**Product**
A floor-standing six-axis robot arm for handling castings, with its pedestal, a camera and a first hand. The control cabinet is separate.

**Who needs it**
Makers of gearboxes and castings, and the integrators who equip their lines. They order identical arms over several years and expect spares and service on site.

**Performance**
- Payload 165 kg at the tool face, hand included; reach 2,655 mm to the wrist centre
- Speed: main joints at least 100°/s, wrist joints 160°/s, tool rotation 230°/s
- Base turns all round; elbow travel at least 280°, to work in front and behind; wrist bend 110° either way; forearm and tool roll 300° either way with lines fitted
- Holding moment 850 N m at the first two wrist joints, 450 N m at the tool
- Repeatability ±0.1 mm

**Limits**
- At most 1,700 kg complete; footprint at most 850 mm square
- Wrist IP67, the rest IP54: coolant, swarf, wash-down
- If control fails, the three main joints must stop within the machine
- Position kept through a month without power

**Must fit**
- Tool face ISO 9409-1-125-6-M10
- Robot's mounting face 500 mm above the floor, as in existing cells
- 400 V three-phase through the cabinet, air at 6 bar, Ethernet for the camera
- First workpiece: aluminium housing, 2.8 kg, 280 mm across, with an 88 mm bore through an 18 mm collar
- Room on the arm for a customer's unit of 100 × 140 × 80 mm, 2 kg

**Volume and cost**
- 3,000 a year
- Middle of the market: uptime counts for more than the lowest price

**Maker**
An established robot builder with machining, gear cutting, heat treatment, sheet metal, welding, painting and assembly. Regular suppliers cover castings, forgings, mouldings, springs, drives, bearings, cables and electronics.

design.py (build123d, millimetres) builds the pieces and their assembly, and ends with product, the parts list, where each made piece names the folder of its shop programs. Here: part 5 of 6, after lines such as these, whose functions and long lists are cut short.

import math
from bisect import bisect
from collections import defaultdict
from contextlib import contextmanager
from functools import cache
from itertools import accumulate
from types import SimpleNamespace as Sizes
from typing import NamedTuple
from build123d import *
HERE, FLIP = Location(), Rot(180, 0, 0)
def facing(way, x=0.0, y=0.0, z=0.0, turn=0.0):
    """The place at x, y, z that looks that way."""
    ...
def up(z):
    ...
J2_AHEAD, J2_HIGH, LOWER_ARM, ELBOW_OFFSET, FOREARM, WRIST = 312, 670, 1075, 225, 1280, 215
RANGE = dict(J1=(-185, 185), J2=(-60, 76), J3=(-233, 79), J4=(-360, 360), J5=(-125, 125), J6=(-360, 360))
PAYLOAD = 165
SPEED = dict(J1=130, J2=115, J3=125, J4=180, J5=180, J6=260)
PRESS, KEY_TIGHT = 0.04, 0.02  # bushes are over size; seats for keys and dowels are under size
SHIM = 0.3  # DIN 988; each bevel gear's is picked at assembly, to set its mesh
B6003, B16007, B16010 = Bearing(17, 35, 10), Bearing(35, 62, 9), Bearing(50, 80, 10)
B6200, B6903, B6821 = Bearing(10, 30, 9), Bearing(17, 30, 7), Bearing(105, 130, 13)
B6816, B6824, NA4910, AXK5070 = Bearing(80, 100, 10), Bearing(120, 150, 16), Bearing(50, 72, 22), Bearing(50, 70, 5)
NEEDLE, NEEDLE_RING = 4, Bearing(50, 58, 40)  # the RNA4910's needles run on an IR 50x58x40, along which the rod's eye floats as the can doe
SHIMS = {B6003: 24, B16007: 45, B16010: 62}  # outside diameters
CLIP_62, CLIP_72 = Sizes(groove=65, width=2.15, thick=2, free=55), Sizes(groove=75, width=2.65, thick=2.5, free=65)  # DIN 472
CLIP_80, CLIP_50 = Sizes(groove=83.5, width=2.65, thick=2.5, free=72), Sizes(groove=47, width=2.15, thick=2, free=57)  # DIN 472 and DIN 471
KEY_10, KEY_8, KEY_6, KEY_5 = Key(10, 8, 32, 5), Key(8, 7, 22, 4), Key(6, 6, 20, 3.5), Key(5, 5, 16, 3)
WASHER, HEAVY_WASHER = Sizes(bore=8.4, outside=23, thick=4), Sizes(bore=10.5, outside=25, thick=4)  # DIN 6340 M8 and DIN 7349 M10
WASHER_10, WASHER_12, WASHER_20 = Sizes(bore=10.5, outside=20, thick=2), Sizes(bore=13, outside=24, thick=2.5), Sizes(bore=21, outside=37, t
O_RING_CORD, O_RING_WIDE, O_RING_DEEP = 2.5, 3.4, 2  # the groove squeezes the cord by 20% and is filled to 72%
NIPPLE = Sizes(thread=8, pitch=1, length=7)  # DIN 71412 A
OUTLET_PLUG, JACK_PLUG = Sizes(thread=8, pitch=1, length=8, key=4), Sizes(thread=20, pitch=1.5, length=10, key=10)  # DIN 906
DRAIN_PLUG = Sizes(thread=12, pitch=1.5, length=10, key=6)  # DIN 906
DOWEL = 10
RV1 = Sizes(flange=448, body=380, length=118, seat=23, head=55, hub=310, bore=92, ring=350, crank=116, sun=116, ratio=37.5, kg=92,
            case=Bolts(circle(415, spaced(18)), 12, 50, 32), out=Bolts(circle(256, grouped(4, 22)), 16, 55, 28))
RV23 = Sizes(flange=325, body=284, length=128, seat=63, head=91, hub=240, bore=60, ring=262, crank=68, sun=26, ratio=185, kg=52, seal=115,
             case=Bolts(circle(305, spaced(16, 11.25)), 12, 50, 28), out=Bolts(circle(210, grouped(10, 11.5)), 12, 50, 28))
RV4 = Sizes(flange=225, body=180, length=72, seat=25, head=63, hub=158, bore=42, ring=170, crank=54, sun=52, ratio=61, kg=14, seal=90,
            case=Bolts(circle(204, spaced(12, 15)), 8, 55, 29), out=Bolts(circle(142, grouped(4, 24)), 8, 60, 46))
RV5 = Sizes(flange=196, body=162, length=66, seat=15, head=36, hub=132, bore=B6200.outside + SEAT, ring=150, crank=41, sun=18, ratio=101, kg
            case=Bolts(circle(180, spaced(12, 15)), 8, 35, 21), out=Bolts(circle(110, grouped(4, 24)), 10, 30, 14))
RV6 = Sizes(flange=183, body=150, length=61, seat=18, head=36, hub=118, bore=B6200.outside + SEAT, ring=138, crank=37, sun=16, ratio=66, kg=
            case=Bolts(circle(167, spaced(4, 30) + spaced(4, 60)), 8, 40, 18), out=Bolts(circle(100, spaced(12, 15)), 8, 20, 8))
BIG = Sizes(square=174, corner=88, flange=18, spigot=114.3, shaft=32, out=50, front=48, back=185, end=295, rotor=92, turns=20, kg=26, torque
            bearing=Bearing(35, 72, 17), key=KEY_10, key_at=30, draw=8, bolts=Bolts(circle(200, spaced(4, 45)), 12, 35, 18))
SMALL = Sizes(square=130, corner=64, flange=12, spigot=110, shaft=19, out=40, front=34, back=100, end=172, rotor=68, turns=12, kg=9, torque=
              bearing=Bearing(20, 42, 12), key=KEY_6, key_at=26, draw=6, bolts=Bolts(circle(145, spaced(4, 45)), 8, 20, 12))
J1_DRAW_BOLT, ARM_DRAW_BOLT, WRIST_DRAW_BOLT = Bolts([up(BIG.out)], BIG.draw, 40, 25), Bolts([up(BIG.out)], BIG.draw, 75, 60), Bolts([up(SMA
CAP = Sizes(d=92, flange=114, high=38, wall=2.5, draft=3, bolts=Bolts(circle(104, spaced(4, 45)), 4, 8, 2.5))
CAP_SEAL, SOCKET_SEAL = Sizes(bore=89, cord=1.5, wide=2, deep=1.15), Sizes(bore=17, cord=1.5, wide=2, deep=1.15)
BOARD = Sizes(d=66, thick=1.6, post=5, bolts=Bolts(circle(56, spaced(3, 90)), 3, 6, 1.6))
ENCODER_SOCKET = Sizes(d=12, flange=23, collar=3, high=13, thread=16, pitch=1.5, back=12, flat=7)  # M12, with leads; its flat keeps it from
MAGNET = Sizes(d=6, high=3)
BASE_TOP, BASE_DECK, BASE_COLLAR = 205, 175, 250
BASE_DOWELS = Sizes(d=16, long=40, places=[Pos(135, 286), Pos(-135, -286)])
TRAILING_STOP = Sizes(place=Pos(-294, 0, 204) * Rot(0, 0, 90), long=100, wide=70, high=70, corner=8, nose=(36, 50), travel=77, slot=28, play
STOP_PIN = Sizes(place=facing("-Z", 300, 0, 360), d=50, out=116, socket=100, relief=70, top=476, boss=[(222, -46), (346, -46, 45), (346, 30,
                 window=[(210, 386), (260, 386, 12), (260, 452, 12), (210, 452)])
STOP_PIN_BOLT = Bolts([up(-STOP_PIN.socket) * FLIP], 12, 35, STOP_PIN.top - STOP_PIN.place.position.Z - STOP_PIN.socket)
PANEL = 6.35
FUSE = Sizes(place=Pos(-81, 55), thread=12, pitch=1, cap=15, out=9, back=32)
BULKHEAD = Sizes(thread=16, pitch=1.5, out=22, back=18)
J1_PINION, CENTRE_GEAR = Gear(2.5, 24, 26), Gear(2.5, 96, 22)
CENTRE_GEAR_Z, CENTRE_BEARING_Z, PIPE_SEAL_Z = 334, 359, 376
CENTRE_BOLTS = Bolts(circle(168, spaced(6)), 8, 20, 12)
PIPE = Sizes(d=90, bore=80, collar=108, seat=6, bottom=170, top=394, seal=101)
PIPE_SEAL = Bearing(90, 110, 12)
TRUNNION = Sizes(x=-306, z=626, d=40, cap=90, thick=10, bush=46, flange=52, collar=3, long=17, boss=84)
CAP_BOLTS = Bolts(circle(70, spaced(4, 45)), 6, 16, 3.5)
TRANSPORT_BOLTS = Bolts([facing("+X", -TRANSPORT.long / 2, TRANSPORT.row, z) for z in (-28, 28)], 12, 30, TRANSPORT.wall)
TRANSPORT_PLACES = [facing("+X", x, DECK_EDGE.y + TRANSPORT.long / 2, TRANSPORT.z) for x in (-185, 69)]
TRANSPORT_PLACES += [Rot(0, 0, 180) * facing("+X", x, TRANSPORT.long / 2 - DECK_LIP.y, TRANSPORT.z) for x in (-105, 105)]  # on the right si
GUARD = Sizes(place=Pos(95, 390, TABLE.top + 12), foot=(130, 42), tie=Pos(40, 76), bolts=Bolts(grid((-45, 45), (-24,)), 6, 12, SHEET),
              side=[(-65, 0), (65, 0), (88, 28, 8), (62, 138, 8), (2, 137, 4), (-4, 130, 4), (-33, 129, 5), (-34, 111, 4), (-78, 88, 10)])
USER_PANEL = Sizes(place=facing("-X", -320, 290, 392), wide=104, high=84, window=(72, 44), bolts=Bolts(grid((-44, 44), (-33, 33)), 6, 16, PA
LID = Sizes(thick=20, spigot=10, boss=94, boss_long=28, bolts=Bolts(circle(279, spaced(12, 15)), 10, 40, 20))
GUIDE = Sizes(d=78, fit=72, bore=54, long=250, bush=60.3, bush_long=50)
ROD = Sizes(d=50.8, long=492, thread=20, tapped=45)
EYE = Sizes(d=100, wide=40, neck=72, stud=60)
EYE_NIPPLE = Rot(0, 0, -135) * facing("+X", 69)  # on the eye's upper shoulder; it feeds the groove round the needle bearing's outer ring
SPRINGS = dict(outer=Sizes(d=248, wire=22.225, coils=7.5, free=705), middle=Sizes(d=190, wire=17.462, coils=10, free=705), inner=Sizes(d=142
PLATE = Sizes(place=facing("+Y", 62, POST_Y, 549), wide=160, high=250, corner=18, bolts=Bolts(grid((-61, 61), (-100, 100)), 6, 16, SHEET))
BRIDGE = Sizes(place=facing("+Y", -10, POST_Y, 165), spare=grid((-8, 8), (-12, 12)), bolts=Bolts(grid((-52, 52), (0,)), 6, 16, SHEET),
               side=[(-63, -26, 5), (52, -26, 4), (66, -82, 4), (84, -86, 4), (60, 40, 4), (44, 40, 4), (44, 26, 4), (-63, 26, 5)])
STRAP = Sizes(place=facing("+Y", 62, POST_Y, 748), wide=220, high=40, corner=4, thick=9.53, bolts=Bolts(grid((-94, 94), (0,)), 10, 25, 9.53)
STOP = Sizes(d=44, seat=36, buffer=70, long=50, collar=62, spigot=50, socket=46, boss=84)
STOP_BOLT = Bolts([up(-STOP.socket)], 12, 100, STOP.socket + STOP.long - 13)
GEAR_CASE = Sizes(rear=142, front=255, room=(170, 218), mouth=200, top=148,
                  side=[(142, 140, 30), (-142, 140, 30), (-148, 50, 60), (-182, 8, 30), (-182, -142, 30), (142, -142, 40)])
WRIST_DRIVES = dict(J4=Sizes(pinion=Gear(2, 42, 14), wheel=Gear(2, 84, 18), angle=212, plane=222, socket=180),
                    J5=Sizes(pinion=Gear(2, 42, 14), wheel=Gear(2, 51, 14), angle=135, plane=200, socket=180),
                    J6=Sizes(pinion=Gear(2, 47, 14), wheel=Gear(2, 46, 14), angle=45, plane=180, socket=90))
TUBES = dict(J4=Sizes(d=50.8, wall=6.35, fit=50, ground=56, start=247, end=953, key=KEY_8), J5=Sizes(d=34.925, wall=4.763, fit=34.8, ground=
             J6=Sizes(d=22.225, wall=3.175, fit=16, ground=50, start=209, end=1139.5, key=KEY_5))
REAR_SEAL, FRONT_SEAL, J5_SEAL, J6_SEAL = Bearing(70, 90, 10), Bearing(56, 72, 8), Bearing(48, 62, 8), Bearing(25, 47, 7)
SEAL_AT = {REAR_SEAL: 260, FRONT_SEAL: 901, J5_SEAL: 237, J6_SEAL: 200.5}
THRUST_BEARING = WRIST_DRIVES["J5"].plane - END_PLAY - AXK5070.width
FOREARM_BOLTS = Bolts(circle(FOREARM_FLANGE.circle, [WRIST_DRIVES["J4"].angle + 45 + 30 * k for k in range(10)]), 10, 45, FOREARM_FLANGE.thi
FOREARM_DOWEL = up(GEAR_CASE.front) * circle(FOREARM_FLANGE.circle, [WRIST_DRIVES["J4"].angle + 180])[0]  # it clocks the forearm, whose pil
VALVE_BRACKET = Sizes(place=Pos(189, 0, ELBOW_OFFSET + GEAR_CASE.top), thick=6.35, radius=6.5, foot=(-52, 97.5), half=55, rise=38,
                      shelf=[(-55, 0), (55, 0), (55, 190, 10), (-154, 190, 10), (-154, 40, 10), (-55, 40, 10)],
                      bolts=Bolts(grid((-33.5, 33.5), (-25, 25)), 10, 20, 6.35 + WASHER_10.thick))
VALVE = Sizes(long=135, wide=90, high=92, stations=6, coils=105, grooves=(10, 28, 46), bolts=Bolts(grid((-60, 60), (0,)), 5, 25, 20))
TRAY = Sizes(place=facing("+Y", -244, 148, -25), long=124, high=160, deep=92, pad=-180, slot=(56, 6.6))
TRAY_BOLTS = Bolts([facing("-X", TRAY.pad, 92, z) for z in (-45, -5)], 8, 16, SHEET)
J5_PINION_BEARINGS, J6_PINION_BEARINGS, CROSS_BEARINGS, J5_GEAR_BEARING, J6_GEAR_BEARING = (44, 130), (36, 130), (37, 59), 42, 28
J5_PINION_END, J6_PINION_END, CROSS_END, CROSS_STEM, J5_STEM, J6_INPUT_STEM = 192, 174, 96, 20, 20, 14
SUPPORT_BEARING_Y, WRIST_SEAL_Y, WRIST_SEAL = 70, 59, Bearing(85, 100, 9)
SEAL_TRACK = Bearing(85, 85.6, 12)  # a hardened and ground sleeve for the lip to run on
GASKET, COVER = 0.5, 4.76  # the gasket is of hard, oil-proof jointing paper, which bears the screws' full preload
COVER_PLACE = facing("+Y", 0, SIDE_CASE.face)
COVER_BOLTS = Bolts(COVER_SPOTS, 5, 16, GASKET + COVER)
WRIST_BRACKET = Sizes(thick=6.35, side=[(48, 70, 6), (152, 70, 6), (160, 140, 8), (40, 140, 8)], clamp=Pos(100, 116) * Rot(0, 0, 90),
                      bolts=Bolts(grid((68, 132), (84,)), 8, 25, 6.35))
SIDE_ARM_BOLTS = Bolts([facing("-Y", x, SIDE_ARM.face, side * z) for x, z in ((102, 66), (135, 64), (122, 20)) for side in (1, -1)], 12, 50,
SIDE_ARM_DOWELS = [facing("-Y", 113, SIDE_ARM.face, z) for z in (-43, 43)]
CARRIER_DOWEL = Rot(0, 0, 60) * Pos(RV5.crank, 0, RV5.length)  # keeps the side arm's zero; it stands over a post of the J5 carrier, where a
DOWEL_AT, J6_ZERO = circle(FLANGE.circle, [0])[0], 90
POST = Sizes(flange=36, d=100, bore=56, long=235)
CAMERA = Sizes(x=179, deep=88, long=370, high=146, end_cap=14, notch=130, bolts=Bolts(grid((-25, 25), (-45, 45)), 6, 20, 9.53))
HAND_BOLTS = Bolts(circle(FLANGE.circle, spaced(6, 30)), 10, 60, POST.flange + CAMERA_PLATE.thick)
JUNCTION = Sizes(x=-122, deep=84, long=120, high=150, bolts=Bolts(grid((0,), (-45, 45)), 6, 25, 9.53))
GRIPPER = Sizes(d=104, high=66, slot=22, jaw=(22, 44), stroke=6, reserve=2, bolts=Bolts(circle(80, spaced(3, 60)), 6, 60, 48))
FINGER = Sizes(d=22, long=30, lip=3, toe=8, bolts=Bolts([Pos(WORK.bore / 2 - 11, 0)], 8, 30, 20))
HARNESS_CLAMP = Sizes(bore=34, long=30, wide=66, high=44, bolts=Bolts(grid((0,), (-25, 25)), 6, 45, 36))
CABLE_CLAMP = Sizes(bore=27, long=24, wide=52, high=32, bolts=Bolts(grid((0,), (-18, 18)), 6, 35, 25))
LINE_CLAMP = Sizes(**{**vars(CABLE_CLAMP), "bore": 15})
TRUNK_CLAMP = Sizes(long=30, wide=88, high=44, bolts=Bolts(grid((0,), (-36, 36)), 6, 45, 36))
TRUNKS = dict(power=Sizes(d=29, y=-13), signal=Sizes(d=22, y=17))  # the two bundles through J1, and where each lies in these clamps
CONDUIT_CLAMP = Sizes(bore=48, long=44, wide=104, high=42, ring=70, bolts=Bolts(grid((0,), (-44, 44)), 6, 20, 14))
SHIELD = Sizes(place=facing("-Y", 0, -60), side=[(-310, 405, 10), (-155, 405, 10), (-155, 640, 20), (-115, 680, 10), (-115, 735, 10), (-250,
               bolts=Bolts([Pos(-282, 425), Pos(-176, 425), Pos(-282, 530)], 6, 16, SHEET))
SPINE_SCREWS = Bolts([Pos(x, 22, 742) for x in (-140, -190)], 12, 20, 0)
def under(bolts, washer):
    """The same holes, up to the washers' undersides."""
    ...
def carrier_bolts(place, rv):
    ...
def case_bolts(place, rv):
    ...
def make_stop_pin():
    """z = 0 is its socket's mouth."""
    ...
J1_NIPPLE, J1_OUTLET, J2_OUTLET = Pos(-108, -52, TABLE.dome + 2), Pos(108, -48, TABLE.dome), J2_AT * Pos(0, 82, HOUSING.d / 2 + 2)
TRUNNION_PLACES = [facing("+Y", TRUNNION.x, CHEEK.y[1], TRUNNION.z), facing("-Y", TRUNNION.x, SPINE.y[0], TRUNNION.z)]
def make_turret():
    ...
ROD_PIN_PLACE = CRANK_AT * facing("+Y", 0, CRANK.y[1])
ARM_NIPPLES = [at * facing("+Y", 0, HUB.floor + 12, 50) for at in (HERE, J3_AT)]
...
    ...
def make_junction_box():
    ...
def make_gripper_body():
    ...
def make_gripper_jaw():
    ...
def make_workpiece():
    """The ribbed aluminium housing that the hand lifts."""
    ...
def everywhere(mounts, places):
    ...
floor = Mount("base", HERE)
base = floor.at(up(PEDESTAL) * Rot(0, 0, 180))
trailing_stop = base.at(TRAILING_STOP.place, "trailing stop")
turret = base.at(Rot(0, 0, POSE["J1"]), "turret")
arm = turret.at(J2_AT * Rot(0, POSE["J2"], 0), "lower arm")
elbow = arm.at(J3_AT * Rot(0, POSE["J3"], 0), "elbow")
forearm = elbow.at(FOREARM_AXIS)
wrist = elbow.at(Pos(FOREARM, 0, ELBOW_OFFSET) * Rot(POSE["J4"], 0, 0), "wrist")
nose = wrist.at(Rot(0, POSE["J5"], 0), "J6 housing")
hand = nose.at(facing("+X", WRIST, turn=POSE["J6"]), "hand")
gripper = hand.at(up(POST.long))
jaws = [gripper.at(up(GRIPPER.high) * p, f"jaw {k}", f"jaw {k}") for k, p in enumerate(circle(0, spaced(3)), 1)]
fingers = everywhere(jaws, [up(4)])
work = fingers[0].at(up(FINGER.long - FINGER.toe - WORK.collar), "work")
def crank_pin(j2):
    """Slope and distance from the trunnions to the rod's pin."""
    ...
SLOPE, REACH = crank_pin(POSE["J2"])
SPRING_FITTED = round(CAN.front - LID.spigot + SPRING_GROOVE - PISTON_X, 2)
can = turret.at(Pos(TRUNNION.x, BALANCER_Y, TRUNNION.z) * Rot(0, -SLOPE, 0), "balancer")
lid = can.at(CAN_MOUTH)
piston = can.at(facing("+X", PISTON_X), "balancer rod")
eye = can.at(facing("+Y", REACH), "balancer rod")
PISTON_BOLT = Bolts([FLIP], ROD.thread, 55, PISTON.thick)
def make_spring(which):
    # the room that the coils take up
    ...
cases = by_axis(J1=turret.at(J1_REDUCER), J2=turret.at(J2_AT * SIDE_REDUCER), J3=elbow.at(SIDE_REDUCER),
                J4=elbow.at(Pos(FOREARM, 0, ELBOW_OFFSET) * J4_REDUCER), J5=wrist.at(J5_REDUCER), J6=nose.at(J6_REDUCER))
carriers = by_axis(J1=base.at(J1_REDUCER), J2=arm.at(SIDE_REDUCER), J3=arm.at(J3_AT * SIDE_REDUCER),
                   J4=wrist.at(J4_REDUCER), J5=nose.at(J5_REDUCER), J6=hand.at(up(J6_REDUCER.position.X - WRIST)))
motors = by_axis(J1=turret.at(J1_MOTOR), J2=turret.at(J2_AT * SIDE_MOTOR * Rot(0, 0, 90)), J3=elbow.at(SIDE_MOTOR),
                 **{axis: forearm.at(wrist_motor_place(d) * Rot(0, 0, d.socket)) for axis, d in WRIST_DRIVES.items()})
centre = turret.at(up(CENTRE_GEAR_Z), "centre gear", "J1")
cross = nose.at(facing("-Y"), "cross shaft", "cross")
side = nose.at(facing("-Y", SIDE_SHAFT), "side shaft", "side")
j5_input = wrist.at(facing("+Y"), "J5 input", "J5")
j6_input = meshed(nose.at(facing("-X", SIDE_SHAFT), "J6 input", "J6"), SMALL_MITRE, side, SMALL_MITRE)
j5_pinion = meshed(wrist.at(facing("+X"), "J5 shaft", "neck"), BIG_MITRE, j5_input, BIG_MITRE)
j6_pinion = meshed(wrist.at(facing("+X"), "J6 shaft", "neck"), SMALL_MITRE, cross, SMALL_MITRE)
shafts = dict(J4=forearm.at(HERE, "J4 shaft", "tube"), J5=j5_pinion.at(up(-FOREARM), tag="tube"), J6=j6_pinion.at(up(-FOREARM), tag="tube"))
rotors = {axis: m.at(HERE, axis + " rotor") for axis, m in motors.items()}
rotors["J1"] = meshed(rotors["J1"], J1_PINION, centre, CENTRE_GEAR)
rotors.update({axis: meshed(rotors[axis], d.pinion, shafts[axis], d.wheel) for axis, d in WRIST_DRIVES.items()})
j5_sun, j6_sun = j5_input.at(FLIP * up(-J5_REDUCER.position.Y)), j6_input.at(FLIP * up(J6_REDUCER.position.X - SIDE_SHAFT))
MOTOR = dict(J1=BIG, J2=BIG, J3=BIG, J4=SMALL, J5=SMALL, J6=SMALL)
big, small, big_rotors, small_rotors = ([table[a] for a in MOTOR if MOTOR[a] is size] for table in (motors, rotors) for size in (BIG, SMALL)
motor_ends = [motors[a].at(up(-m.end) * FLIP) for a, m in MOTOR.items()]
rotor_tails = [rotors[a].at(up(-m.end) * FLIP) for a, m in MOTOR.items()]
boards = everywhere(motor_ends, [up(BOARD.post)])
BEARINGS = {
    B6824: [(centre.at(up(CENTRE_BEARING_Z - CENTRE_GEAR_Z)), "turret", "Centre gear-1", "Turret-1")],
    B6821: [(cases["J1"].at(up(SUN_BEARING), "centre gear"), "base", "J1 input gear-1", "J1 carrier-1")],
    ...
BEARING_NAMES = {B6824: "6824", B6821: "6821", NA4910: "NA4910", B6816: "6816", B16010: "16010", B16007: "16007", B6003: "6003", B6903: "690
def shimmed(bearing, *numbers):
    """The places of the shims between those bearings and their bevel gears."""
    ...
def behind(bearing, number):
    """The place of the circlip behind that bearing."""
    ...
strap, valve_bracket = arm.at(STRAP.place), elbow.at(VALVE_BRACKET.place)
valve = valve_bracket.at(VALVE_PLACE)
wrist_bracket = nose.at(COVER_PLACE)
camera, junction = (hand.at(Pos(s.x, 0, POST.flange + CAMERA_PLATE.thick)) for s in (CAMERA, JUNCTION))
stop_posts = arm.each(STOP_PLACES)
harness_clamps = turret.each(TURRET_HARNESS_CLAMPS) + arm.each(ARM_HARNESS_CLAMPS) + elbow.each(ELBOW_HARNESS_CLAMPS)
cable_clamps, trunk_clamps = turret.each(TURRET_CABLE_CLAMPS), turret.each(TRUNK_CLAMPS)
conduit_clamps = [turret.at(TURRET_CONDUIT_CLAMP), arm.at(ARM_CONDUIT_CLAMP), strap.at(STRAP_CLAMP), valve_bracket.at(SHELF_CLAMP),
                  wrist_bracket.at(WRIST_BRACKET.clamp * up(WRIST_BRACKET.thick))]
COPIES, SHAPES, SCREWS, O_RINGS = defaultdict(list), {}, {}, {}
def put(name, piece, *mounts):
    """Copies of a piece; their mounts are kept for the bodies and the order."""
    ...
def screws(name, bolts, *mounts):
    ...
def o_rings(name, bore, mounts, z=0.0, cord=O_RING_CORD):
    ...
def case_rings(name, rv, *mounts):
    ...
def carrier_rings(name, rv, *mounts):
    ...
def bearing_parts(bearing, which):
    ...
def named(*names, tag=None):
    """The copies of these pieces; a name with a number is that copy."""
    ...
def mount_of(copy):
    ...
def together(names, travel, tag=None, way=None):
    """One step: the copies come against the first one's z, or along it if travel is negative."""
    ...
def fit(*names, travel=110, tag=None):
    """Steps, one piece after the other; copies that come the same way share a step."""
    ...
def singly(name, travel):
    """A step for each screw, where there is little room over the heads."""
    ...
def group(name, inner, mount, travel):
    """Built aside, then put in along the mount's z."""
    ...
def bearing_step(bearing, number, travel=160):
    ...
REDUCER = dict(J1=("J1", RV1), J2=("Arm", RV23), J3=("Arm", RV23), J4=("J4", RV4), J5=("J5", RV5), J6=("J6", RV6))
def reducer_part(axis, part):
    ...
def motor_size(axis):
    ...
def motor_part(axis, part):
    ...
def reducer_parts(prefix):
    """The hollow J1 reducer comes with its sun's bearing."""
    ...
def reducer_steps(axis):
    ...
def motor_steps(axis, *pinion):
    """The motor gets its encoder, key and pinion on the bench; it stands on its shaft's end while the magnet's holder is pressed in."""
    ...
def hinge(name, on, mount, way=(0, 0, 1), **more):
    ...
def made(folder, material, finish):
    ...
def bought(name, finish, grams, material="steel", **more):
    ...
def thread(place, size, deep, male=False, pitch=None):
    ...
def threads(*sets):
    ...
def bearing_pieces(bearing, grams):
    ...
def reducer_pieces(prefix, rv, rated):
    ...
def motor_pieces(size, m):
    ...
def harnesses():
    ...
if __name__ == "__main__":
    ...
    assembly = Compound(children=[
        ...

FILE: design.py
        *put("J5 input gear", make_stem_input_gear(RV5, J5_STEM, KEY_6), j5_sun),  # J5 input gear
        *screws("J5 case bolt", case_bolts(HERE, RV5), cases["J5"]),  # J5 case bolt
        *put("J5 carrier dowel", make_dowel(2 * DOWEL), carriers["J5"].at(CARRIER_DOWEL * up(-DOWEL))),  # J5 carrier dowel
        *put("J5 carrier washer", make_washer(WASHER_10), *carriers["J5"].each(under(carrier_bolts(HERE, RV5), WASHER_10).heads)),  # J5 carrier washer
        *screws("J5 carrier bolt", carrier_bolts(HERE, RV5), carriers["J5"]),  # J5 carrier bolt
        *put("J6 reducer case", make_reducer_case(RV6), cases["J6"]),  # J6 reducer case
        *put("J6 carrier", make_reducer_carrier(RV6), carriers["J6"]),  # J6 carrier
        *put("J6 cycloid disc", make_cycloid_disc(RV6), *carriers["J6"].each(disc_places(RV6))),  # J6 cycloid disc
        *put("J6 crankshaft", make_crankshaft(RV6), *carriers["J6"].each(crank_places(RV6))),  # J6 crankshaft
        *put("J6 main bearing", make_main_bearing(RV6), *carriers["J6"].each(main_bearing_places(RV6))),  # J6 main bearing
        *put("J6 reducer seal", make_reducer_seal(RV6), cases["J6"]),  # J6 reducer seal
        *case_rings("J6 O-ring", RV6, cases["J6"]),  # J6 O-ring
        *carrier_rings("J6 carrier O-ring", RV6, carriers["J6"]),  # J6 carrier O-ring
        *put("J6 input gear", make_stem_input_gear(RV6, J6_INPUT_STEM, KEY_5), j6_sun),  # J6 input gear
        *screws("J6 case bolt", case_bolts(HERE, RV6), cases["J6"]),  # J6 case bolt
        *screws("J6 carrier bolt", carrier_bolts(HERE, RV6), carriers["J6"]),  # J6 carrier bolt

        *put("Large front shield", make_front_shield(BIG), *big),  # Large front shield
        *put("Large stator", make_stator(BIG), *big),  # Large stator
        *put("Large winding", make_winding(BIG), *big),  # Large winding
        *put("Large brake", make_brake(BIG), *big),  # Large brake
        *put("Large rear shield", make_rear_shield(BIG), *big),  # Large rear shield
        *put("Large rotor", make_rotor(BIG), *big_rotors),  # Large rotor
        *put("Large motor bearing", make_motor_bearing(BIG), *everywhere(big, motor_bearings(BIG))),  # Large motor bearing
        *put("Large shaft seal", make_shaft_seal(BIG), *big),  # Large shaft seal
        *put("Large motor key", make_key(BIG.key), *everywhere(big_rotors, [BIG.key.on(BIG.shaft, BIG.key_at)])),  # Large motor key
        *screws("Large motor bolt", BIG.bolts.at(FLIP), *big),  # Large motor bolt
        *o_rings("Large motor O-ring", BIG.spigot, big, O_RING_DEEP / 2),  # Large motor O-ring
        *put("Small front shield", make_front_shield(SMALL), *small),  # Small front shield
        *put("Small stator", make_stator(SMALL), *small),  # Small stator
        *put("Small winding", make_winding(SMALL), *small),  # Small winding
        *put("Small brake", make_brake(SMALL), *small),  # Small brake
        *put("Small rear shield", make_rear_shield(SMALL), *small),  # Small rear shield
        *put("Small rotor", make_rotor(SMALL), *small_rotors),  # Small rotor
        *put("Small motor bearing", make_motor_bearing(SMALL), *everywhere(small, motor_bearings(SMALL))),  # Small motor bearing
        *put("Small shaft seal", make_shaft_seal(SMALL), *small),  # Small shaft seal
        *put("Small motor key", make_key(SMALL.key), *everywhere(small_rotors, [SMALL.key.on(SMALL.shaft, SMALL.key_at)])),  # Small motor key
        *screws("Small motor bolt", SMALL.bolts.at(FLIP), *small),  # Small motor bolt
        *o_rings("Small motor O-ring", SMALL.spigot, small, O_RING_DEEP / 2),  # Small motor O-ring
        *put("Magnet holder", make_magnet_holder(), *rotor_tails),  # Magnet holder
        *put("Encoder magnet", make_magnet(), *rotor_tails),  # Encoder magnet
        *put("Encoder board", make_encoder_board(), *boards),  # Encoder board
        *put("Encoder socket", make_encoder_socket(), *everywhere(motor_ends, [up(CAP.high)])),  # Encoder socket
        *put("Socket nut", make_socket_nut(), *everywhere(motor_ends, [up(CAP.high - CAP.wall) * FLIP])),  # Socket nut
        *screws("Board screw", BOARD.bolts, *boards),  # Board screw
        *put("Encoder cap", make_encoder_cap(), *motor_ends),  # Encoder cap
        *o_rings("Cap O-ring", CAP_SEAL.bore, motor_ends, CAP_SEAL.deep / 2, CAP_SEAL.cord),  # Cap O-ring
        *o_rings("Socket O-ring", SOCKET_SEAL.bore, motor_ends, CAP.high + SOCKET_SEAL.deep / 2, SOCKET_SEAL.cord),  # Socket O-ring
        *screws("Cap screw", CAP.bolts, *motor_ends),  # Cap screw

        *put("Cable pipe", make_cable_pipe(), base),  # Cable pipe
        *put("Pipe liner", make_pipe_liner(), base.at(up(PIPE.top)), base.at(up(PIPE.bottom) * FLIP)),  # Pipe liner
        *o_rings("Pipe O-ring", PIPE.seal, [base], BASE_TOP - O_RING_DEEP / 2),  # Pipe O-ring

        *put("Pipe seal", make_oil_seal(PIPE_SEAL), turret.at(up(PIPE_SEAL_Z))),  # Pipe seal
        *put("Centre gear", make_centre_gear(), centre),  # Centre gear
        *screws("Centre gear screw", CENTRE_BOLTS, centre),  # Centre gear screw
        *put("J1 pinion", make_j1_pinion(), rotors["J1"]),  # J1 pinion
        *screws("J1 draw bolt", J1_DRAW_BOLT, rotors["J1"]),  # J1 draw bolt
        *screws("Arm draw bolt", ARM_DRAW_BOLT, rotors["J2"], rotors["J3"]),  # Arm draw bolt
        *put("Turret", make_turret(), turret),  # Turret
        *put("Stop pin", make_stop_pin(), turret.at(STOP_PIN.place)),  # Stop pin
        *screws("Stop pin bolt", STOP_PIN_BOLT, turret.at(STOP_PIN.place)),  # Stop pin bolt
        *put("Transport bracket", make_transport_bracket(), *turret.each(TRANSPORT_PLACES)),  # Transport bracket
        *screws("Transport bolt", TRANSPORT_BOLTS, *turret.each(TRANSPORT_PLACES)),  # Transport bolt
        *put("Harness guard", make_harness_guard(), turret.at(GUARD.place)),  # Harness guard
        *screws("Guard screw", GUARD.bolts, turret.at(GUARD.place)),  # Guard screw
        *put("Cable shield", make_cable_shield(), turret.at(SHIELD.place)),  # Cable shield
        *screws("Shield screw", SHIELD.bolts, turret.at(SHIELD.place)),  # Shield screw
        *screws("Spine screw", SPINE_SCREWS, turret),  # Spine screw
        *put("User panel", make_user_panel(), turret.at(USER_PANEL.place)),  # User panel
        *screws("User panel screw", USER_PANEL.bolts, turret.at(USER_PANEL.place)),  # User panel screw

        *put("Balancer can", make_balancer_can(), can),  # Balancer can
        *put("Jack hole plug", make_taper_plug(JACK_PLUG), can.at(JACK_HOLE * up(-1))),  # Jack hole plug
        *put("Balancer lid", make_balancer_lid(), lid),  # Balancer lid
        *screws("Lid bolt", LID.bolts, lid),  # Lid bolt
        *put("Guide tube", make_guide_tube(), lid),  # Guide tube
        *put("Rod bush", make_ring(GUIDE.bush + PRESS, ROD.d + 0.08, -GUIDE.bush_long, 0), lid.at(up(LID.thick)), lid.at(up(LID.thick - GUIDE.long) * FLIP)),  # Rod bush
        *put("Outer spring", make_spring("outer"), piston.at(HERE, "balancer")),  # Outer spring
        *put("Middle spring", make_spring("middle"), piston.at(HERE, "balancer")),  # Middle spring
        *put("Inner spring", make_spring("inner"), piston.at(HERE, "balancer")),  # Inner spring
        *put("Piston", make_piston(), piston),  # Piston
        *put("Balancer rod", make_balancer_rod(), piston),  # Balancer rod
        *screws("Piston bolt", PISTON_BOLT, piston),  # Piston bolt
        *put("Rod stud", make_stud(), piston.at(up(ROD.long + EYE.stud / 2))),  # Rod stud
        *put("Rod eye", make_rod_eye(), eye),  # Rod eye
        *put("Trunnion bush", make_trunnion_bush(), *can.each(CAN_BOSSES)),  # Trunnion bush
        *put("Trunnion pin", make_trunnion_pin(), *turret.each(TRUNNION_PLACES)),  # Trunnion pin
        *put("Rod pin", make_rod_pin(), arm.at(ROD_PIN_PLACE)),  # Rod pin
        *put("Circlip 72", make_circlip(CLIP_72), behind(NA4910, 1)),  # Circlip 72
        *put("Circlip 50", make_circlip(CLIP_50), eye.at(FLIP * up(NEEDLE_RING.width / 2), "lower arm")),  # Circlip 50
        *screws("Pin screw", CAP_BOLTS, *turret.each(TRUNNION_PLACES), arm.at(ROD_PIN_PLACE)),  # Pin screw

        *put("Lower arm", make_lower_arm(), arm),  # Lower arm
        *put("Stop post", make_stop_post(), *stop_posts),  # Stop post
        *screws("Stop bolt", STOP_BOLT, *stop_posts),  # Stop bolt
        *put("Stop buffer", make_ring(STOP.buffer, STOP.d - 1, -STOP.seat, 0), *everywhere(stop_posts, [up(STOP.long)])),  # Stop buffer
        *put("Harness plate", make_harness_plate(), arm.at(PLATE.place)),  # Harness plate
        *screws("Plate screw", PLATE.bolts, arm.at(PLATE.place)),  # Plate screw
        *put("Harness bridge", make_harness_bridge(), arm.at(BRIDGE.place)),  # Harness bridge
        *screws("Bridge screw", BRIDGE.bolts, arm.at(BRIDGE.place)),  # Bridge screw
        *put("Conduit strap", make_conduit_strap(), strap),  # Conduit strap
        *screws("Strap bolt", STRAP.bolts, strap),  # Strap bolt

        *put("Elbow housing", make_elbow_housing(), elbow),  # Elbow housing
        *put("Forearm", make_forearm(), elbow.at(up(ELBOW_OFFSET))),  # Forearm
        *o_rings("Forearm O-ring", GEAR_CASE.mouth, [forearm], GEAR_CASE.front - O_RING_DEEP / 2),  # Forearm O-ring
        *put("Forearm rear seal", make_oil_seal(REAR_SEAL), forearm.at(up(SEAL_AT[REAR_SEAL]))),  # Forearm rear seal
        *put("Forearm front seal", make_oil_seal(FRONT_SEAL), forearm.at(up(SEAL_AT[FRONT_SEAL]))),  # Forearm front seal
        *put("Forearm dowel", make_dowel(2 * DOWEL), forearm.at(FOREARM_DOWEL * up(-DOWEL))),  # Forearm dowel
        *put("Forearm washer", make_washer(HEAVY_WASHER), *forearm.each(under(FOREARM_BOLTS, HEAVY_WASHER).heads)),  # Forearm washer
        *screws("Forearm bolt", FOREARM_BOLTS, forearm),  # Forearm bolt
        *put("J4 pinion", make_wrist_pinion("J4"), rotors["J4"]),  # J4 pinion
        *put("J4 wheel", make_j4_wheel(), shafts["J4"]),  # J4 wheel
        *put("J4 tube", make_drive_tube("J4"), shafts["J4"]),  # J4 tube
        *put("Seal sleeve", make_seal_sleeve(), shafts["J4"].at(up(TUBES["J4"].end - TUBES["J4"].ground))),  # Seal sleeve
        *put("J4 tube key", make_key(TUBES["J4"].key), *shafts["J4"].each(tube_keys("J4"))),  # J4 tube key
        *put("J5 tube seal", make_oil_seal(J5_SEAL), shafts["J4"].at(up(SEAL_AT[J5_SEAL]))),  # J5 tube seal
        *put("J5 tube steady", make_steady("J4", "J5"), shafts["J4"]),  # J5 tube steady
        *put("J5 pinion", make_wrist_pinion("J5"), rotors["J5"]),  # J5 pinion
        *put("J5 wheel", make_j5_wheel(), shafts["J5"]),  # J5 wheel
        *put("J5 tube", make_drive_tube("J5"), shafts["J5"]),  # J5 tube
        *put("J5 tube key", make_key(TUBES["J5"].key), *shafts["J5"].each(tube_keys("J5"))),  # J5 tube key
        *put("J6 tube seal", make_oil_seal(J6_SEAL), shafts["J5"].at(up(SEAL_AT[J6_SEAL]))),  # J6 tube seal
        *put("J6 tube steady", make_steady("J5", "J6"), shafts["J5"]),  # J6 tube steady
        *put("J6 pinion", make_wrist_pinion("J6"), rotors["J6"]),  # J6 pinion
        *put("J6 wheel", make_j6_wheel(), shafts["J6"]),  # J6 wheel
        *put("Thrust bearing", make_ring(AXK5070.outside, AXK5070.bore, 0, AXK5070.width), shafts["J6"].at(up(THRUST_BEARING))),  # Thrust bearing
        *put("J6 tube", make_drive_tube("J6"), shafts["J6"]),  # J6 tube
        *put("J6 tube key", make_key(TUBES["J6"].key), *shafts["J6"].each(tube_keys("J6"))),  # J6 tube key
        *screws("Wrist draw bolt", WRIST_DRAW_BOLT, *small_rotors),  # Wrist draw bolt
        *put("Equipment tray", make_equipment_tray(), elbow.at(TRAY.place)),  # Equipment tray
        *screws("Tray screw", TRAY_BOLTS, elbow),  # Tray screw
        *put("Valve bracket", make_valve_bracket(), valve_bracket),  # Valve bracket
        *put("Valve bracket washer", make_washer(WASHER_10), *valve_bracket.each(under(VALVE_BRACKET.bolts, WASHER_10).heads)),  # Valve bracket washer
        *screws("Valve bracket bolt", VALVE_BRACKET.bolts, valve_bracket),  # Valve bracket bolt
        *put("Valve block", make_valve_block(), valve),  # Valve block
        *put("Valve coils", make_valve_coils(), valve),  # Valve coils
        *screws("Valve screw", VALVE.bolts, valve),  # Valve screw

        *put("Wrist body", make_wrist_body(), wrist),  # Wrist body
        *put("J6 housing", make_j6_housing(), nose),  # J6 housing
        *put("Side arm", make_side_arm(), nose),  # Side arm
        *put("Side arm washer", make_washer(WASHER_12), *nose.each(under(SIDE_ARM_BOLTS, WASHER_12).heads)),  # Side arm washer
        *screws("Side arm bolt", SIDE_ARM_BOLTS, nose),  # Side arm bolt
        *put("Side arm dowel", make_dowel(3 * DOWEL), *nose.each([p * up(-1.5 * DOWEL) for p in SIDE_ARM_DOWELS])),  # Side arm dowel
        *put("Seal track", make_ring(SEAL_TRACK.outside, SEAL_TRACK.bore - PRESS, -SEAL_TRACK.width, 0), wrist.at(facing("+Y", 0, SUPPORT_BEARING_Y - 1))),  # Seal track
        *put("Wrist seal", make_oil_seal(WRIST_SEAL), nose.at(facing("+Y", 0, WRIST_SEAL_Y))),  # Wrist seal
        *put("J5 bevel pinion", make_j5_bevel_pinion(), j5_pinion),  # J5 bevel pinion
        *put("Neck spacer", make_spacer(B16010, J5_PINION_BEARINGS), j5_pinion),  # Neck spacer
        *put("J5 bevel gear", make_j5_bevel_gear(), j5_input),  # J5 bevel gear
        *put("J5 input key", make_key(KEY_6), j5_sun.at(KEY_6.on(J5_STEM, stem_key_at(KEY_6)))),  # J5 input key
        *put("J6 bevel pinion", make_j6_bevel_pinion(), j6_pinion),  # J6 bevel pinion
        *put("Cross bevel", make_cross_bevel(), cross, side),  # Cross bevel
        *put("Cross spacer", make_spacer(B16007, CROSS_BEARINGS), cross, side),  # Cross spacer
        *put("Side gear", make_side_gear(), cross, side),  # Side gear
        *put("Side gear key", make_key(KEY_6), *everywhere([cross, side], [KEY_6.on(CROSS_STEM, -CROSS_KEY_AT)])),  # Side gear key
        *put("Side gear washer", make_washer(WASHER), *everywhere([cross, side], [FLIP * up(CROSS_END + 1)])),  # Side gear washer
        *screws("Side gear screw", CROSS_BOLTS, cross, side),  # Side gear screw
        *put("J6 bevel gear", make_j6_bevel_gear(), j6_input),  # J6 bevel gear
        *put("J6 input key", make_key(KEY_5), j6_sun.at(KEY_5.on(J6_INPUT_STEM, stem_key_at(KEY_5)))),  # J6 input key
        *put("Circlip 80", make_circlip(CLIP_80), behind(B16010, 3), behind(B16010, 4)),  # Circlip 80
        *put("Circlip 62", make_circlip(CLIP_62), behind(B16007, 3), behind(B16007, 5), behind(B16007, 6)),  # Circlip 62
        *put("Wrist gasket", make_wrist_gasket(), nose.at(COVER_PLACE)),  # Wrist gasket
        *put("Wrist cover", make_wrist_cover(), nose.at(COVER_PLACE * up(GASKET))),  # Wrist cover
        *screws("Cover screw", COVER_BOLTS, nose.at(COVER_PLACE)),  # Cover screw
        *put("Wrist bracket", make_wrist_bracket(), wrist_bracket),  # Wrist bracket
        *screws("Wrist bracket screw", WRIST_BRACKET.bolts, wrist_bracket),  # Wrist bracket screw
        *put("Tool flange", make_tool_flange(), hand),  # Tool flange

        *bearing_parts(B6824, "inner ring"),  # 6824 inner ring
        *bearing_parts(B6824, "cage"),  # 6824 cage
        *bearing_parts(B6824, "outer ring"),  # 6824 outer ring
        *bearing_parts(B6821, "inner ring"),  # 6821 inner ring
        *bearing_parts(B6821, "cage"),  # 6821 cage
        *bearing_parts(B6821, "outer ring"),  # 6821 outer ring
        *bearing_parts(NA4910, "inner ring"),  # NA4910 inner ring
        *bearing_parts(NA4910, "cage"),  # NA4910 cage
        *bearing_parts(NA4910, "outer ring"),  # NA4910 outer ring
        *bearing_parts(B6816, "inner ring"),  # 6816 inner ring
        *bearing_parts(B6816, "cage"),  # 6816 cage
        *bearing_parts(B6816, "outer ring"),  # 6816 outer ring
        *bearing_parts(B16010, "inner ring"),  # 16010 inner ring
        *bearing_parts(B16010, "cage"),  # 16010 cage
        *bearing_parts(B16010, "outer ring"),  # 16010 outer ring
        *bearing_parts(B16007, "inner ring"),  # 16007 inner ring
        *bearing_parts(B16007, "cage"),  # 16007 cage
        *bearing_parts(B16007, "outer ring"),  # 16007 outer ring
        *bearing_parts(B6003, "inner ring"),  # 6003 inner ring
        *bearing_parts(B6003, "cage"),  # 6003 cage
        *bearing_parts(B6003, "outer ring"),  # 6003 outer ring
        *bearing_parts(B6903, "inner ring"),  # 6903 inner ring
        *bearing_parts(B6903, "cage"),  # 6903 cage
        *bearing_parts(B6903, "outer ring"),  # 6903 outer ring
        *bearing_parts(B6200, "inner ring"),  # 6200 inner ring
        *bearing_parts(B6200, "cage"),  # 6200 cage
        *bearing_parts(B6200, "outer ring"),  # 6200 outer ring
        *put("Shim 50", make_shim(B16010), *shimmed(B16010, 2, 4)),  # Shim 50
        *put("Shim 35", make_shim(B16007), *shimmed(B16007, 2, 4, 6)),  # Shim 35
        *put("Shim 17", make_shim(B6003), *shimmed(B6003, 1)),  # Shim 17
        *put("Grease nipple", make_grease_nipple(), turret.at(J1_NIPPLE), *arm.each(ARM_NIPPLES), elbow.at(CASE_NIPPLE), elbow.at(up(ELBOW_OFFSET) * J4_NIPPLE), wrist.at(WRIST_NIPPLE), *turret.each([p * up(TRUNNION.thick) for p in TRUNNION_PLACES]), eye.at(EYE_NIPPLE)),  # Grease nipple
        *put("Outlet plug", make_taper_plug(OUTLET_PLUG), *turret.each([J1_OUTLET, J2_OUTLET]), *elbow.each([J3_OUTLET, CASE_OUTLET]), wrist.at(J4_OUTLET), nose.at(J5_OUTLET), hand.at(J6_OUTLET)),  # Outlet plug
        *put("Harness clamp", make_block_clamp(HARNESS_CLAMP), *harness_clamps),  # Harness clamp
        *screws("Harness clamp screw", HARNESS_CLAMP.bolts, *harness_clamps),  # Harness clamp screw
        *put("Trunk clamp", make_block_clamp(TRUNK_CLAMP, *TRUNKS.values()), *trunk_clamps),  # Trunk clamp
        *screws("Trunk clamp screw", TRUNK_CLAMP.bolts, *trunk_clamps),  # Trunk clamp screw
        *put("Cable clamp", make_block_clamp(CABLE_CLAMP), cable_clamps[0]),  # Cable clamp
        *put("Line clamp", make_block_clamp(LINE_CLAMP), cable_clamps[1]),  # Line clamp
        *screws("Cable clamp screw", CABLE_CLAMP.bolts, *cable_clamps),  # Cable clamp screw
        *put("Conduit clamp", make_conduit_clamp(), *conduit_clamps),  # Conduit clamp
        *screws("Conduit clamp screw", CONDUIT_CLAMP.bolts, *conduit_clamps),  # Conduit clamp screw

        *put("Hand dowel", make_dowel(2 * DOWEL), hand.at(DOWEL_AT * up(1 - DOWEL))),  # Hand dowel
        *put("Hand post", make_hand_post(), hand),  # Hand post
        *put("Camera plate", make_camera_plate(), hand.at(up(POST.flange))),  # Camera plate
        *screws("Hand bolt", HAND_BOLTS, hand),  # Hand bolt
        *put("Camera", make_camera(), camera),  # Camera
        *screws("Camera screw", CAMERA.bolts.at(FLIP), camera),  # Camera screw
        *put("Junction box", make_junction_box(), junction),  # Junction box
        *screws("Junction box screw", JUNCTION.bolts.at(FLIP), junction),  # Junction box screw
        *put("Gripper", make_gripper_body(), gripper),  # Gripper
        *put("Gripper jaw", make_gripper_jaw(), *jaws),  # Gripper jaw
        *screws("Gripper screw", GRIPPER.bolts, gripper),  # Gripper screw
        *put("Finger", make_finger(), *everywhere(fingers, FINGER.bolts.places)),  # Finger
        *screws("Finger screw", FINGER.bolts, *fingers),  # Finger screw
        *put("Workpiece", make_workpiece(), work),  # Workpiece
    ])

    YELLOW, GREY, BLACK = "#e3cc10 paint", "#4c4e50 paint", "#161718 paint"
    IRON, CAST_ALUMINIUM, GEAR_STEEL, MILD = "ductile iron", "aluminium A356", "case-hardening steel 16MnCr5", "mild steel S235"
    MADE = {
        (MILD, BLACK): ["Floor plate", "Column", "Column lid", "Gusset", "Wrist bracket"],
        ("structural steel S355", BLACK): ["Transport bracket"],
        ("structural steel S355", GREY): ["Stop cover"],
        ("structural steel S355", "zinc steel"): ["Stop pin"],
        (MILD, GREY): ["Top plate", "Connector panel"],
        (MILD, YELLOW): ["Harness guard", "Cable shield", "User panel", "Harness plate", "Harness bridge", "Equipment tray"],
        (MILD, "zinc steel"): ["Conduit strap", "Valve bracket", "Tie plate"],
        ("cast iron", GREY): ["Base"],
        (IRON, YELLOW): ["Turret", "Lower arm", "Elbow housing", "Wrist body", "Side arm", "Balancer can", "Balancer lid", "Rod eye"],
        (CAST_ALUMINIUM, GREY): ["Connector box"],
        (CAST_ALUMINIUM, YELLOW): ["Forearm", "J6 housing"],
        (GEAR_STEEL, "steel"): ["Centre gear", "J1 pinion", "J4 pinion", "J5 pinion", "J6 pinion", "J4 wheel", "J5 wheel", "J6 wheel", "Side gear",
                                "J5 bevel pinion", "J5 bevel gear", "J6 bevel pinion", "Cross bevel", "J6 bevel gear", "Seal sleeve"],
        ("alloy steel 42CrMo4", "steel"): ["J4 tube", "J5 tube", "J6 tube"],
        ("alloy steel 42CrMo4", "blackened steel"): ["Trunnion pin", "Rod pin", "Tool flange", "Finger", "Stop post", "Trailing stop"],
        ("steel C45", "blackened steel"): ["Cable pipe", "Piston", "Guide tube", "Neck spacer", "Cross spacer"],
        ("hardened shaft steel", "steel"): ["Balancer rod"],
        ("brass C360", "brass"): ["Magnet holder"],
        ("spring steel", "steel"): ["Outer spring", "Middle spring", "Inner spring"],
        ("aluminium 6061-T6", BLACK): ["Hand post"],
        ("aluminium 6061-T6", "aluminium"): ["Camera plate"],
        ("aluminium 5052-H32", YELLOW): ["Wrist cover"],
        ("card", "#2e302c card"): ["Wrist gasket", "Box gasket"],
        ("PBT-GF30 V0", "#c8201c plastic"): ["Encoder cap"],
        ("FR4", "green"): ["Encoder board"]}
    KEYS = {"Large motor key": KEY_10, "Small motor key": KEY_6, "J4 tube key": KEY_8, "J5 tube key": KEY_6, "J6 tube key": KEY_5,
            "J5 input key": KEY_6, "J6 input key": KEY_5, "Side gear key": KEY_6}
    KEYED = ["Large rotor", "Small rotor", "J4 tube", "J4 tube", "J5 tube", "J5 tube", "J6 wheel", "J6 bevel pinion", "J5 input gear", "J6 input gear", "Cross bevel"]
    SEALS = {"Pipe seal": (PIPE_SEAL, "Turret"), "Wrist seal": (WRIST_SEAL, "J6 housing"), "Forearm rear seal": (REAR_SEAL, "Forearm"), "Forearm front seal": (FRONT_SEAL, "Forearm"),
             "J5 tube seal": (J5_SEAL, "J4 wheel"), "J6 tube seal": (J6_SEAL, "J5 wheel")}
    BEARING_GRAMS = {B6824: 510, NA4910: 370, B6816: 150, B16010: 180, B16007: 110, B6003: 38, B6903: 18, B6200: 32}
    GRIPPER_UNIT, VALVE_UNIT, BATTERY_UNIT = "three-jaw gripper 100 with double-acting air cylinder, 6 bar, 1800 N", "valve terminal, 6 x 5/2 double solenoid, IO-Link, 24 V, with silencers", "battery case for 4 D cells, 6 V"
    BULKHEAD_THREAD = [thread(HERE, BULKHEAD.thread, PANEL + 2, True, BULKHEAD.pitch)]
    SPUR = {axis: d.wheel.teeth / d.pinion.teeth for axis, d in WRIST_DRIVES.items()}
    CARRIED = {"J5 rotor with J4": ("elbow", rotors["J5"], "J4", -SPUR["J5"], ["J5 pinion-1", "J5 wheel-1"]),
               "J6 shaft with J5": ("wrist", j6_pinion, "J5", 1, ["J6 bevel pinion-1", "Cross bevel-1"]),
               "J6 rotor with J4": ("elbow", rotors["J6"], "J4", -SPUR["J6"], ["J6 pinion-1", "J6 wheel-1"]),
               "J6 rotor with J5": ("J6 rotor with J4", rotors["J6"], "J6 shaft with J5", -SPUR["J6"], ["J6 pinion-1", "J6 wheel-1"])}
    RING_SEATS = {f"{BEARING_NAMES[b]} {which} ring-{k}": seat for b, rows in BEARINGS.items() for k, row in enumerate(rows, 1) for which, seat in zip(("inner", "outer"), row[2:])}
    FREE_RINGS = ("NA4910 outer ring-1", "6816 inner ring-2")  # the one lies between shoulder and circlip; the wrist's input gear slides into the other
    BODY = {copy: mount_of(copy).body for copy in named(*COPIES)}
    BODY.update(zip(("Small motor bearing-3", "6003 cage-1", "Small motor bearing-5", "Small motor bearing-6"), CARRIED))
    # The motor's torque through the gearing, less its losses. With the payload, J3 holds 4050 N m, and J2 about 4000 N m beyond the balancer's share.
    FIRST_STAGE, EFFICIENCY = {"J1": CENTRE_GEAR.teeth / J1_PINION.teeth, **SPUR}, dict(Large=0.85, Small=0.78)
    RATED = {axis: 10 * int(m.torque * FIRST_STAGE.get(axis, 1) * REDUCER[axis][1].ratio * EFFICIENCY[motor_size(axis)] / 10) for axis, m in MOTOR.items()}

    product = {
        "name": "Six-axis industrial robot, 165 kg, with camera and gripper",
        "yearly": 3000,
        "pieces": {
            **{name: made(name.lower().replace(" ", "_"), *kind) for kind, names in MADE.items() for name in names},
            **SCREWS, **O_RINGS,
            **reducer_pieces("J1", RV1, 3900), **reducer_pieces("Arm", RV23, 4900), **reducer_pieces("J4", RV4, 1000),
            **reducer_pieces("J5", RV5, 1000), **reducer_pieces("J6", RV6, 600),
            **motor_pieces("Large", BIG), **motor_pieces("Small", SMALL),
            **{name: piece for b, grams in BEARING_GRAMS.items() for name, piece in bearing_pieces(b, grams).items()},
            **{name: bought(f"parallel key DIN 6885 A {k.width}x{k.height}x{k.length}", "steel", 0.0073 * k.width * k.height * k.length) for name, k in KEYS.items()},
            "Circlip 80": bought("circlip DIN 472 80x2.5", "blackened steel", 22, "spring steel", flexible=True),
            "Circlip 72": bought("circlip DIN 472 72x2.5", "blackened steel", 18, "spring steel", flexible=True),
            "Circlip 50": bought("circlip DIN 471 50x2", "blackened steel", 10, "spring steel", flexible=True),
            "Circlip 62": bought("circlip DIN 472 62x2", "blackened steel", 11, "spring steel", flexible=True),
            "Side gear washer": bought("hardened clamping washer DIN 6340 8.4x23x4", "blackened steel", 11),
            **{name: bought(f"oil seal DIN 3760 {s.bore}x{s.outside}x{s.width}, FKM", "black rubber", 0.0016 * SHAPES[name].volume, "rubber") for name, (s, _) in SEALS.items()},
            **{f"Shim {b.bore}": bought(f"shim DIN 988 {b.bore}x{outside}x{SHIM}", "steel", 0.00785 * SHAPES[f"Shim {b.bore}"].volume) for b, outside in SHIMS.items()},
            "J5 tube steady": bought("plastic plain bush 1 3/8 x 1 1/2 x 3/4 inch", "grey plastic", 5, "POM"),
            "J6 tube steady": bought("plastic plain bush 7/8 x 1 x 3/4 inch", "grey plastic", 3, "POM"),
            "Pipe liner": bought("flanged plastic bush 75x80x50", "grey plastic", 48, "POM"),
            "Seal track": bought("thin-walled shaft sleeve 85x12, hardened and plunge ground", "steel", 8, "stainless steel 420"),
            "Thrust bearing": bought("needle thrust bearing AXK 5070 with two AS washers", "chrome", 50),  # one solid that turns with the J6 wheel
            "Rod bush": bought("graphite-plugged bronze bush 50.8x60.3x50", "bronze", 350, "bronze"),
            "Trunnion bush": bought("graphite-plugged flanged bronze bush 40x46x20", "bronze", 80, "bronze"),
            "Rod stud": {"bought": f"ROD M{ROD.thread}x{EYE.stud}"},  # class 10.9
            **{name + " dowel": {"bought": f"ISO2338 {DOWEL}x{2 * DOWEL}"} for name in ("Hand", "Forearm", "J5 carrier")}, "Side arm dowel": {"bought": f"ISO2338 {DOWEL}x{3 * DOWEL}"},

            "Base dowel": {"bought": f"ISO2338 {BASE_DOWELS.d}x{BASE_DOWELS.long}"}, "Valve bracket washer": {"bought": "ISO7089 M10"},
            **{name + " washer": {"bought": f"ISO7089 M{size}", "finish": "blackened steel"} for name, size in (("Base", 20), ("J5 carrier", 10), ("Side arm", 12))},  # 300 HV
            "Forearm washer": bought("heavy washer DIN 7349 10.5x25x4", "blackened steel", 12.7),
            "Stop buffer": bought("polyurethane buffer ring 70x43x36", "black rubber", 100, "rubber"),
            "Column lid seal": bought("rubber sheet 147x280x2, punched", "black rubber", 100, "rubber"),
            "Grease nipple": bought("grease nipple DIN 71412 A M8x1", "zinc steel", 6, threads=[thread(HERE, NIPPLE.thread, NIPPLE.length, True, NIPPLE.pitch)]),
            **{name: bought(f"taper plug DIN 906 M{s.thread}x{s.pitch}", "zinc steel", grams, threads=[thread(HERE, s.thread, s.length, True, s.pitch)])
               for name, s, grams in (("Outlet plug", OUTLET_PLUG, 2.5), ("Drain plug", DRAIN_PLUG, 7), ("Jack hole plug", JACK_PLUG, 20))},
            "Fuse holder": bought("panel fuse holder M12x1 with 5x20 fuse 0.5 A", "black plastic", 7, "PA6", threads=[thread(HERE, FUSE.thread, PANEL + 2, True, FUSE.pitch)]),
            "Encoder magnet": bought(f"sensor magnet {MAGNET.d}x{MAGNET.high}, diametrically magnetised, NdFeB N35SH for 150 C", "nickel", 0.6),
            "Encoder socket": bought("M12 panel socket, 8 pins, screened, M16x1.5 with flat, with leads", "nickel", 20, "brass",
                                     threads=[thread(HERE, ENCODER_SOCKET.thread, ENCODER_SOCKET.back, True, ENCODER_SOCKET.pitch)]),
            "Socket nut": {"bought": f"ISO4035 M{ENCODER_SOCKET.thread}x{ENCODER_SOCKET.pitch}"},
            "Inlet": bought("heavy-duty bulkhead socket, size 24B, with modular crimp inserts, 500 V", "grey paint", 260, "aluminium"),
            "Battery case": bought(BATTERY_UNIT, "black plastic", 110, "ABS"), "Battery lid": bought(BATTERY_UNIT, "black plastic", 30, "ABS"),
            "Cell": bought("alkaline D cell LR20 1.5 V", "#b08a30 paint", 140),
            "Air bulkhead": bought("push-in bulkhead union 8 mm, M16x1.5", "nickel", 30, "brass", threads=BULKHEAD_THREAD),
            "Data bulkhead": bought("M12 bulkhead coupler, 8 pins, M16x1.5", "nickel", 30, "brass", threads=BULKHEAD_THREAD),
            "Valve bulkhead": bought("M12 bulkhead coupler, 5 pins, M16x1.5", "nickel", 30, "brass", threads=BULKHEAD_THREAD),
            "Harness clamp": bought(f"two-part cable clamp {HARNESS_CLAMP.bore} mm", "black plastic", 50, "PP"),
            "Trunk clamp": bought(f"two-part twin cable clamp {TRUNKS['power'].d} and {TRUNKS['signal'].d} mm", "black plastic", 70, "PP"),
            "Cable clamp": bought(f"two-part cable clamp {CABLE_CLAMP.bore} mm", "black plastic", 25, "PP"),
            "Line clamp": bought(f"two-part cable clamp {LINE_CLAMP.bore} mm", "black plastic", 30, "PP"),
            "Conduit clamp": bought(f"hinged conduit holder {CONDUIT_CLAMP.bore} mm", "black plastic", 120, "PA6"),
            "Valve block": bought(VALVE_UNIT, "aluminium", 1100, "aluminium"), "Valve coils": bought(VALVE_UNIT, "#2c4a9a plastic", 400, "PA6"),
            "Camera": bought("3D camera, power over Ethernet 48 V 24 W", "#a81e32 paint", 2900, "aluminium", threads=threads(CAMERA.bolts.at(FLIP))),
            "Junction box": bought("tool junction box with air manifold, IP65", "black plastic", 900, "PA6", threads=threads(JUNCTION.bolts.at(FLIP))),
            "Gripper": bought(GRIPPER_UNIT, BLACK, 1400, "aluminium"),
            "Gripper jaw": bought(GRIPPER_UNIT, "steel", 55, threads=threads(FINGER.bolts.at(up(4)))),
            "Workpiece": bought("die-cast aluminium housing", "aluminium", 2800, "aluminium", prop=True)},
        # crankshafts and discs ride with their carrier, cages with their inner ring, and the springs with the can
        "bodies": {name: [copy for copy in BODY if BODY[copy] == name] for name in dict.fromkeys(BODY.values())},
        "joins": [
            # the pedestal is MAG welded
            *[[plate, "Column-1", "weld"] for plate in named("Floor plate", "Top plate")],
            *[[gusset, other, "weld"] for gusset in named("Gusset") for other in named("Floor plate", "Column", "Top plate")],
            # inner rings are pressed; outer rings slide in, and retaining compound keeps them from creeping
            *[[copy, seat, "press" if "inner" in copy else "glue"] for copy, seat in RING_SEATS.items() if copy not in (*FREE_RINGS, *named(*reducer_parts("J1")))],
            *[[key, shaft, "press"] for key, shaft in zip(named(*KEYS), named(*KEYED))],
            *[[name + "-1", seat + "-1", "press"] for name, (_, seat) in SEALS.items()], ["J5 tube steady-1", "J4 tube-1", "press"], ["J6 tube steady-1", "J5 tube-1", "press"],
            *[[copy, "Guide tube-1", "press"] for copy in named("Rod bush")], ["Guide tube-1", "Balancer lid-1", "press"],
            ["Seal sleeve-1", "J4 tube-1", "press"], ["Forearm dowel-1", "Elbow housing-1", "press"], ["J5 carrier dowel-1", "J5 carrier-1", "press"],
            ["Seal track-1", "Wrist body-1", "press"], ["Hand dowel-1", "Hand post-1", "press"], *[[dowel, "J6 housing-1", "press"] for dowel in named("Side arm dowel")],
            *[[bush, "Balancer can-1", "press"] for bush in named("Trunnion bush")],
            *[[buffer, post, "press"] for buffer, post in zip(named("Stop buffer"), named("Stop post"))],
            *[[dowel, "Top plate-1", "press"] for dowel in named("Base dowel")], *[[liner, "Cable pipe-1", "press"] for liner in named("Pipe liner")],
            *[[clip, "Wrist body-1" if mount_of(clip).body == "wrist" else "J6 housing-1", "snap"] for clip in named("Circlip 80", "Circlip 62")],
            ["Circlip 72-1", "Rod eye-1", "snap"], ["Circlip 50-1", "Rod pin-1", "snap"],
            # retaining compound keeps the keyed input gears and the tubes' rear ends in their hubs, and the magnets in their pockets; the wrist slides onto the tubes' front ends
            *[[f"{axis} input gear-1", f"{axis} bevel gear-1", "glue"] for axis in ("J5", "J6")],
            *[[f"{axis} tube-1", f"{axis} wheel-1", "glue"] for axis in TUBES],
            ["Rod eye-1", "Balancer rod-1", "glue"],  # screwed tight against the rod on their stud, with thread locker
            *[[holder, rotor, "press"] for holder, rotor in zip(named("Magnet holder"), named("Large rotor", "Small rotor"))],
            *[[magnet, holder, "glue"] for magnet, holder in zip(named("Encoder magnet"), named("Magnet holder"))]],
        "joints": [
            hinge("J1", "base", turret), hinge("J2", "turret", arm, (0, 1, 0)), hinge("J3", "lower arm", elbow, (0, 1, 0)),
            hinge("J4", "elbow", wrist, (1, 0, 0)), hinge("J5", "wrist", nose, (0, 1, 0)), hinge("J6", "J6 housing", hand),
            {"name": "trailing stop", "type": "slide", "on": "base", "moves": "trailing stop", "at": trailing_stop.point(z=TRAILING_STOP.slot / 2), "axis": trailing_stop.way(x=1),
             "range": [-TRAILING_STOP.travel, TRAILING_STOP.travel]},
            hinge("balancer", "turret", can, (0, 1, 0)),
            {"name": "balancer rod", "type": "slide", "on": "balancer", "moves": "balancer rod", "at": lid.point(), "axis": lid.way(z=1),
             "range": [-1, round(crank_pin(RANGE["J2"][1])[1] - REACH + 1)]},
            *[hinge(name, on, mount.at(HERE, name)) for name, (on, mount, *_) in CARRIED.items()],
            *[hinge(m.body, on, m) for m, on in ((centre, "turret"), (shafts["J4"], "elbow"), (j5_pinion, "wrist"), (j6_pinion, "J6 shaft with J5"), (j5_input, "wrist"),
                                                 (cross, "J6 housing"), (side, "J6 housing"), (j6_input, "J6 housing"))],
            *[hinge(m.body, dict(J5="J5 rotor with J4", J6="J6 rotor with J5").get(axis, motors[axis].body), m) for axis, m in rotors.items()],
            *[{"name": m.body, "type": "slide", "on": "hand", "moves": m.body, "at": m.point(FINGER.bolts.places[0].position.X), "axis": m.way(x=-1), "range": [-GRIPPER.reserve, GRIPPER.stroke]} for m in jaws],
            # the work is no part of the robot: the fingers press in its bore, their lips lie under its collar, and it is free once they close
            {"name": "work", "type": "slide", "on": "hand", "moves": "work", "at": work.point(), "axis": work.way(z=1), "range": [0, 60], "loose": True,
             "after": {m.body: GRIPPER.stroke for m in jaws}}],
        "stops": [{"joint": "trailing stop", "at": side * TRAILING_STOP.travel, "between": ["Trailing stop-1", "Base-1"]} for side in (1, -1)],
        "followers": [{"joint": "trailing stop", "between": ["Trailing stop-1", "Stop pin-1"], "pushed": True}],
        "loops": [{"between": ["balancer rod", "lower arm"], "at": eye.point(), "axis": eye.way(z=1)}],
        "springs": [{"copy": which.title() + " spring-1", "from": ["balancer rod", piston.point()], "to": ["balancer", piston.point(z=SPRING_FITTED)]} for which in SPRINGS],
        "couples": [
            *[{"follows": follower, "drive": axis, "ratio": sense * REDUCER[axis][1].ratio, "unit": True,
               "between": [reducer_part(axis, "input gear"), reducer_part(axis, "crankshaft")]}
              for axis, follower, sense in (("J1", "centre gear", -1), ("J2", "J2 rotor", 1), ("J3", "J3 rotor", -1), ("J4", "J4 shaft", 1), ("J5", "J5 input", 1), ("J6", "J6 input", -1))],
            {"follows": "J1 rotor", "drive": "centre gear", "ratio": FIRST_STAGE["J1"], "between": ["J1 pinion-1", "Centre gear-1"]},
            {"follows": "J5 shaft", "drive": "J5 input", "ratio": -1, "between": ["J5 bevel pinion-1", "J5 bevel gear-1"]},
            {"follows": "side shaft", "drive": "J6 input", "ratio": -1, "between": ["Cross bevel-2", "J6 bevel gear-1"]},
            {"follows": "cross shaft", "drive": "side shaft", "ratio": -1, "between": ["Side gear-1", "Side gear-2"]},
            {"follows": "J6 shaft", "drive": "cross shaft", "ratio": -1, "between": ["J6 bevel pinion-1", "Cross bevel-1"]},
            *[{"follows": axis + " rotor", "drive": axis + " shaft", "ratio": -ratio, "between": [axis + " pinion-1", axis + " wheel-1"]} for axis, ratio in SPUR.items()],
            *[{"follows": name, "drive": joint, "ratio": ratio, "between": gears} for name, (_, _, joint, ratio, gears) in CARRIED.items()]],
        "drives": [
            *[{"joint": axis, "by": [motor_part(axis, "stator"), motor_part(axis, "rotor")], "rated": rated, "peak": 2.5 * rated, "speed": SPEED[axis], "brake": True,
               **dict(J5={"with": "J4"}, J6={"with": "J5"}).get(axis, {})}  # the J6 motor turns with J4 as well
              for axis, rated in RATED.items()],
            # one piston moves the three jaws together
            *[{"joint": m.body, "by": ["Gripper-1", f"Gripper jaw-{k}"], "rated": 600, "peak": 600, "speed": 60} for k, m in enumerate(jaws, 1)]],
        "tools": [{"on": "Tool flange-1", "at": hand.point(), "payload_kg": PAYLOAD}],
        "harnesses": harnesses(),
        "order": [
            *fit("Floor plate", "Column"), *[step for g in named("Gusset") for step in together([g], 300, way=mount_of(g).way(x=1))], *fit("Top plate", "Base dowel"),
            *group("turret on base",
                   fit("Turret", "Stop pin", "Stop pin bolt") + fit("Pipe seal", travel=-120)
                   + group("J1 reducer", reducer_steps("J1") + fit("Centre gear", "Centre gear screw") + bearing_step(B6824, 1), cases["J1"], 130)
                   + fit("J1 case bolt") + group("pipe", fit("Cable pipe", "Pipe O-ring", "Pipe liner", travel=220), base, -220)
                   + group("base with stop", fit("Base", "Drain O-ring", "Drain plug", "Trailing stop", "Stop cover", "Stop cover bolt"), base, -120) + fit("J1 carrier bolt", travel=60), floor, 100),
            *singly("Base washer", 58), *singly("Base bolt", 58),
            *motor_steps("J1", "J1 pinion", "J1 draw bolt"),
            *group("J2 reducer", reducer_steps("J2"), cases["J2"], 130), *fit("Arm case bolt", tag="J2"), *motor_steps("J2"), *fit("Arm draw bolt", tag="J2"),
            *group("arm with stops", fit("Lower arm", "Stop post", "Stop bolt", "Stop buffer") + fit("Arm carrier O-ring", travel=-20), cases["J2"], 320),
            *fit("Arm carrier bolt", tag="J2"),
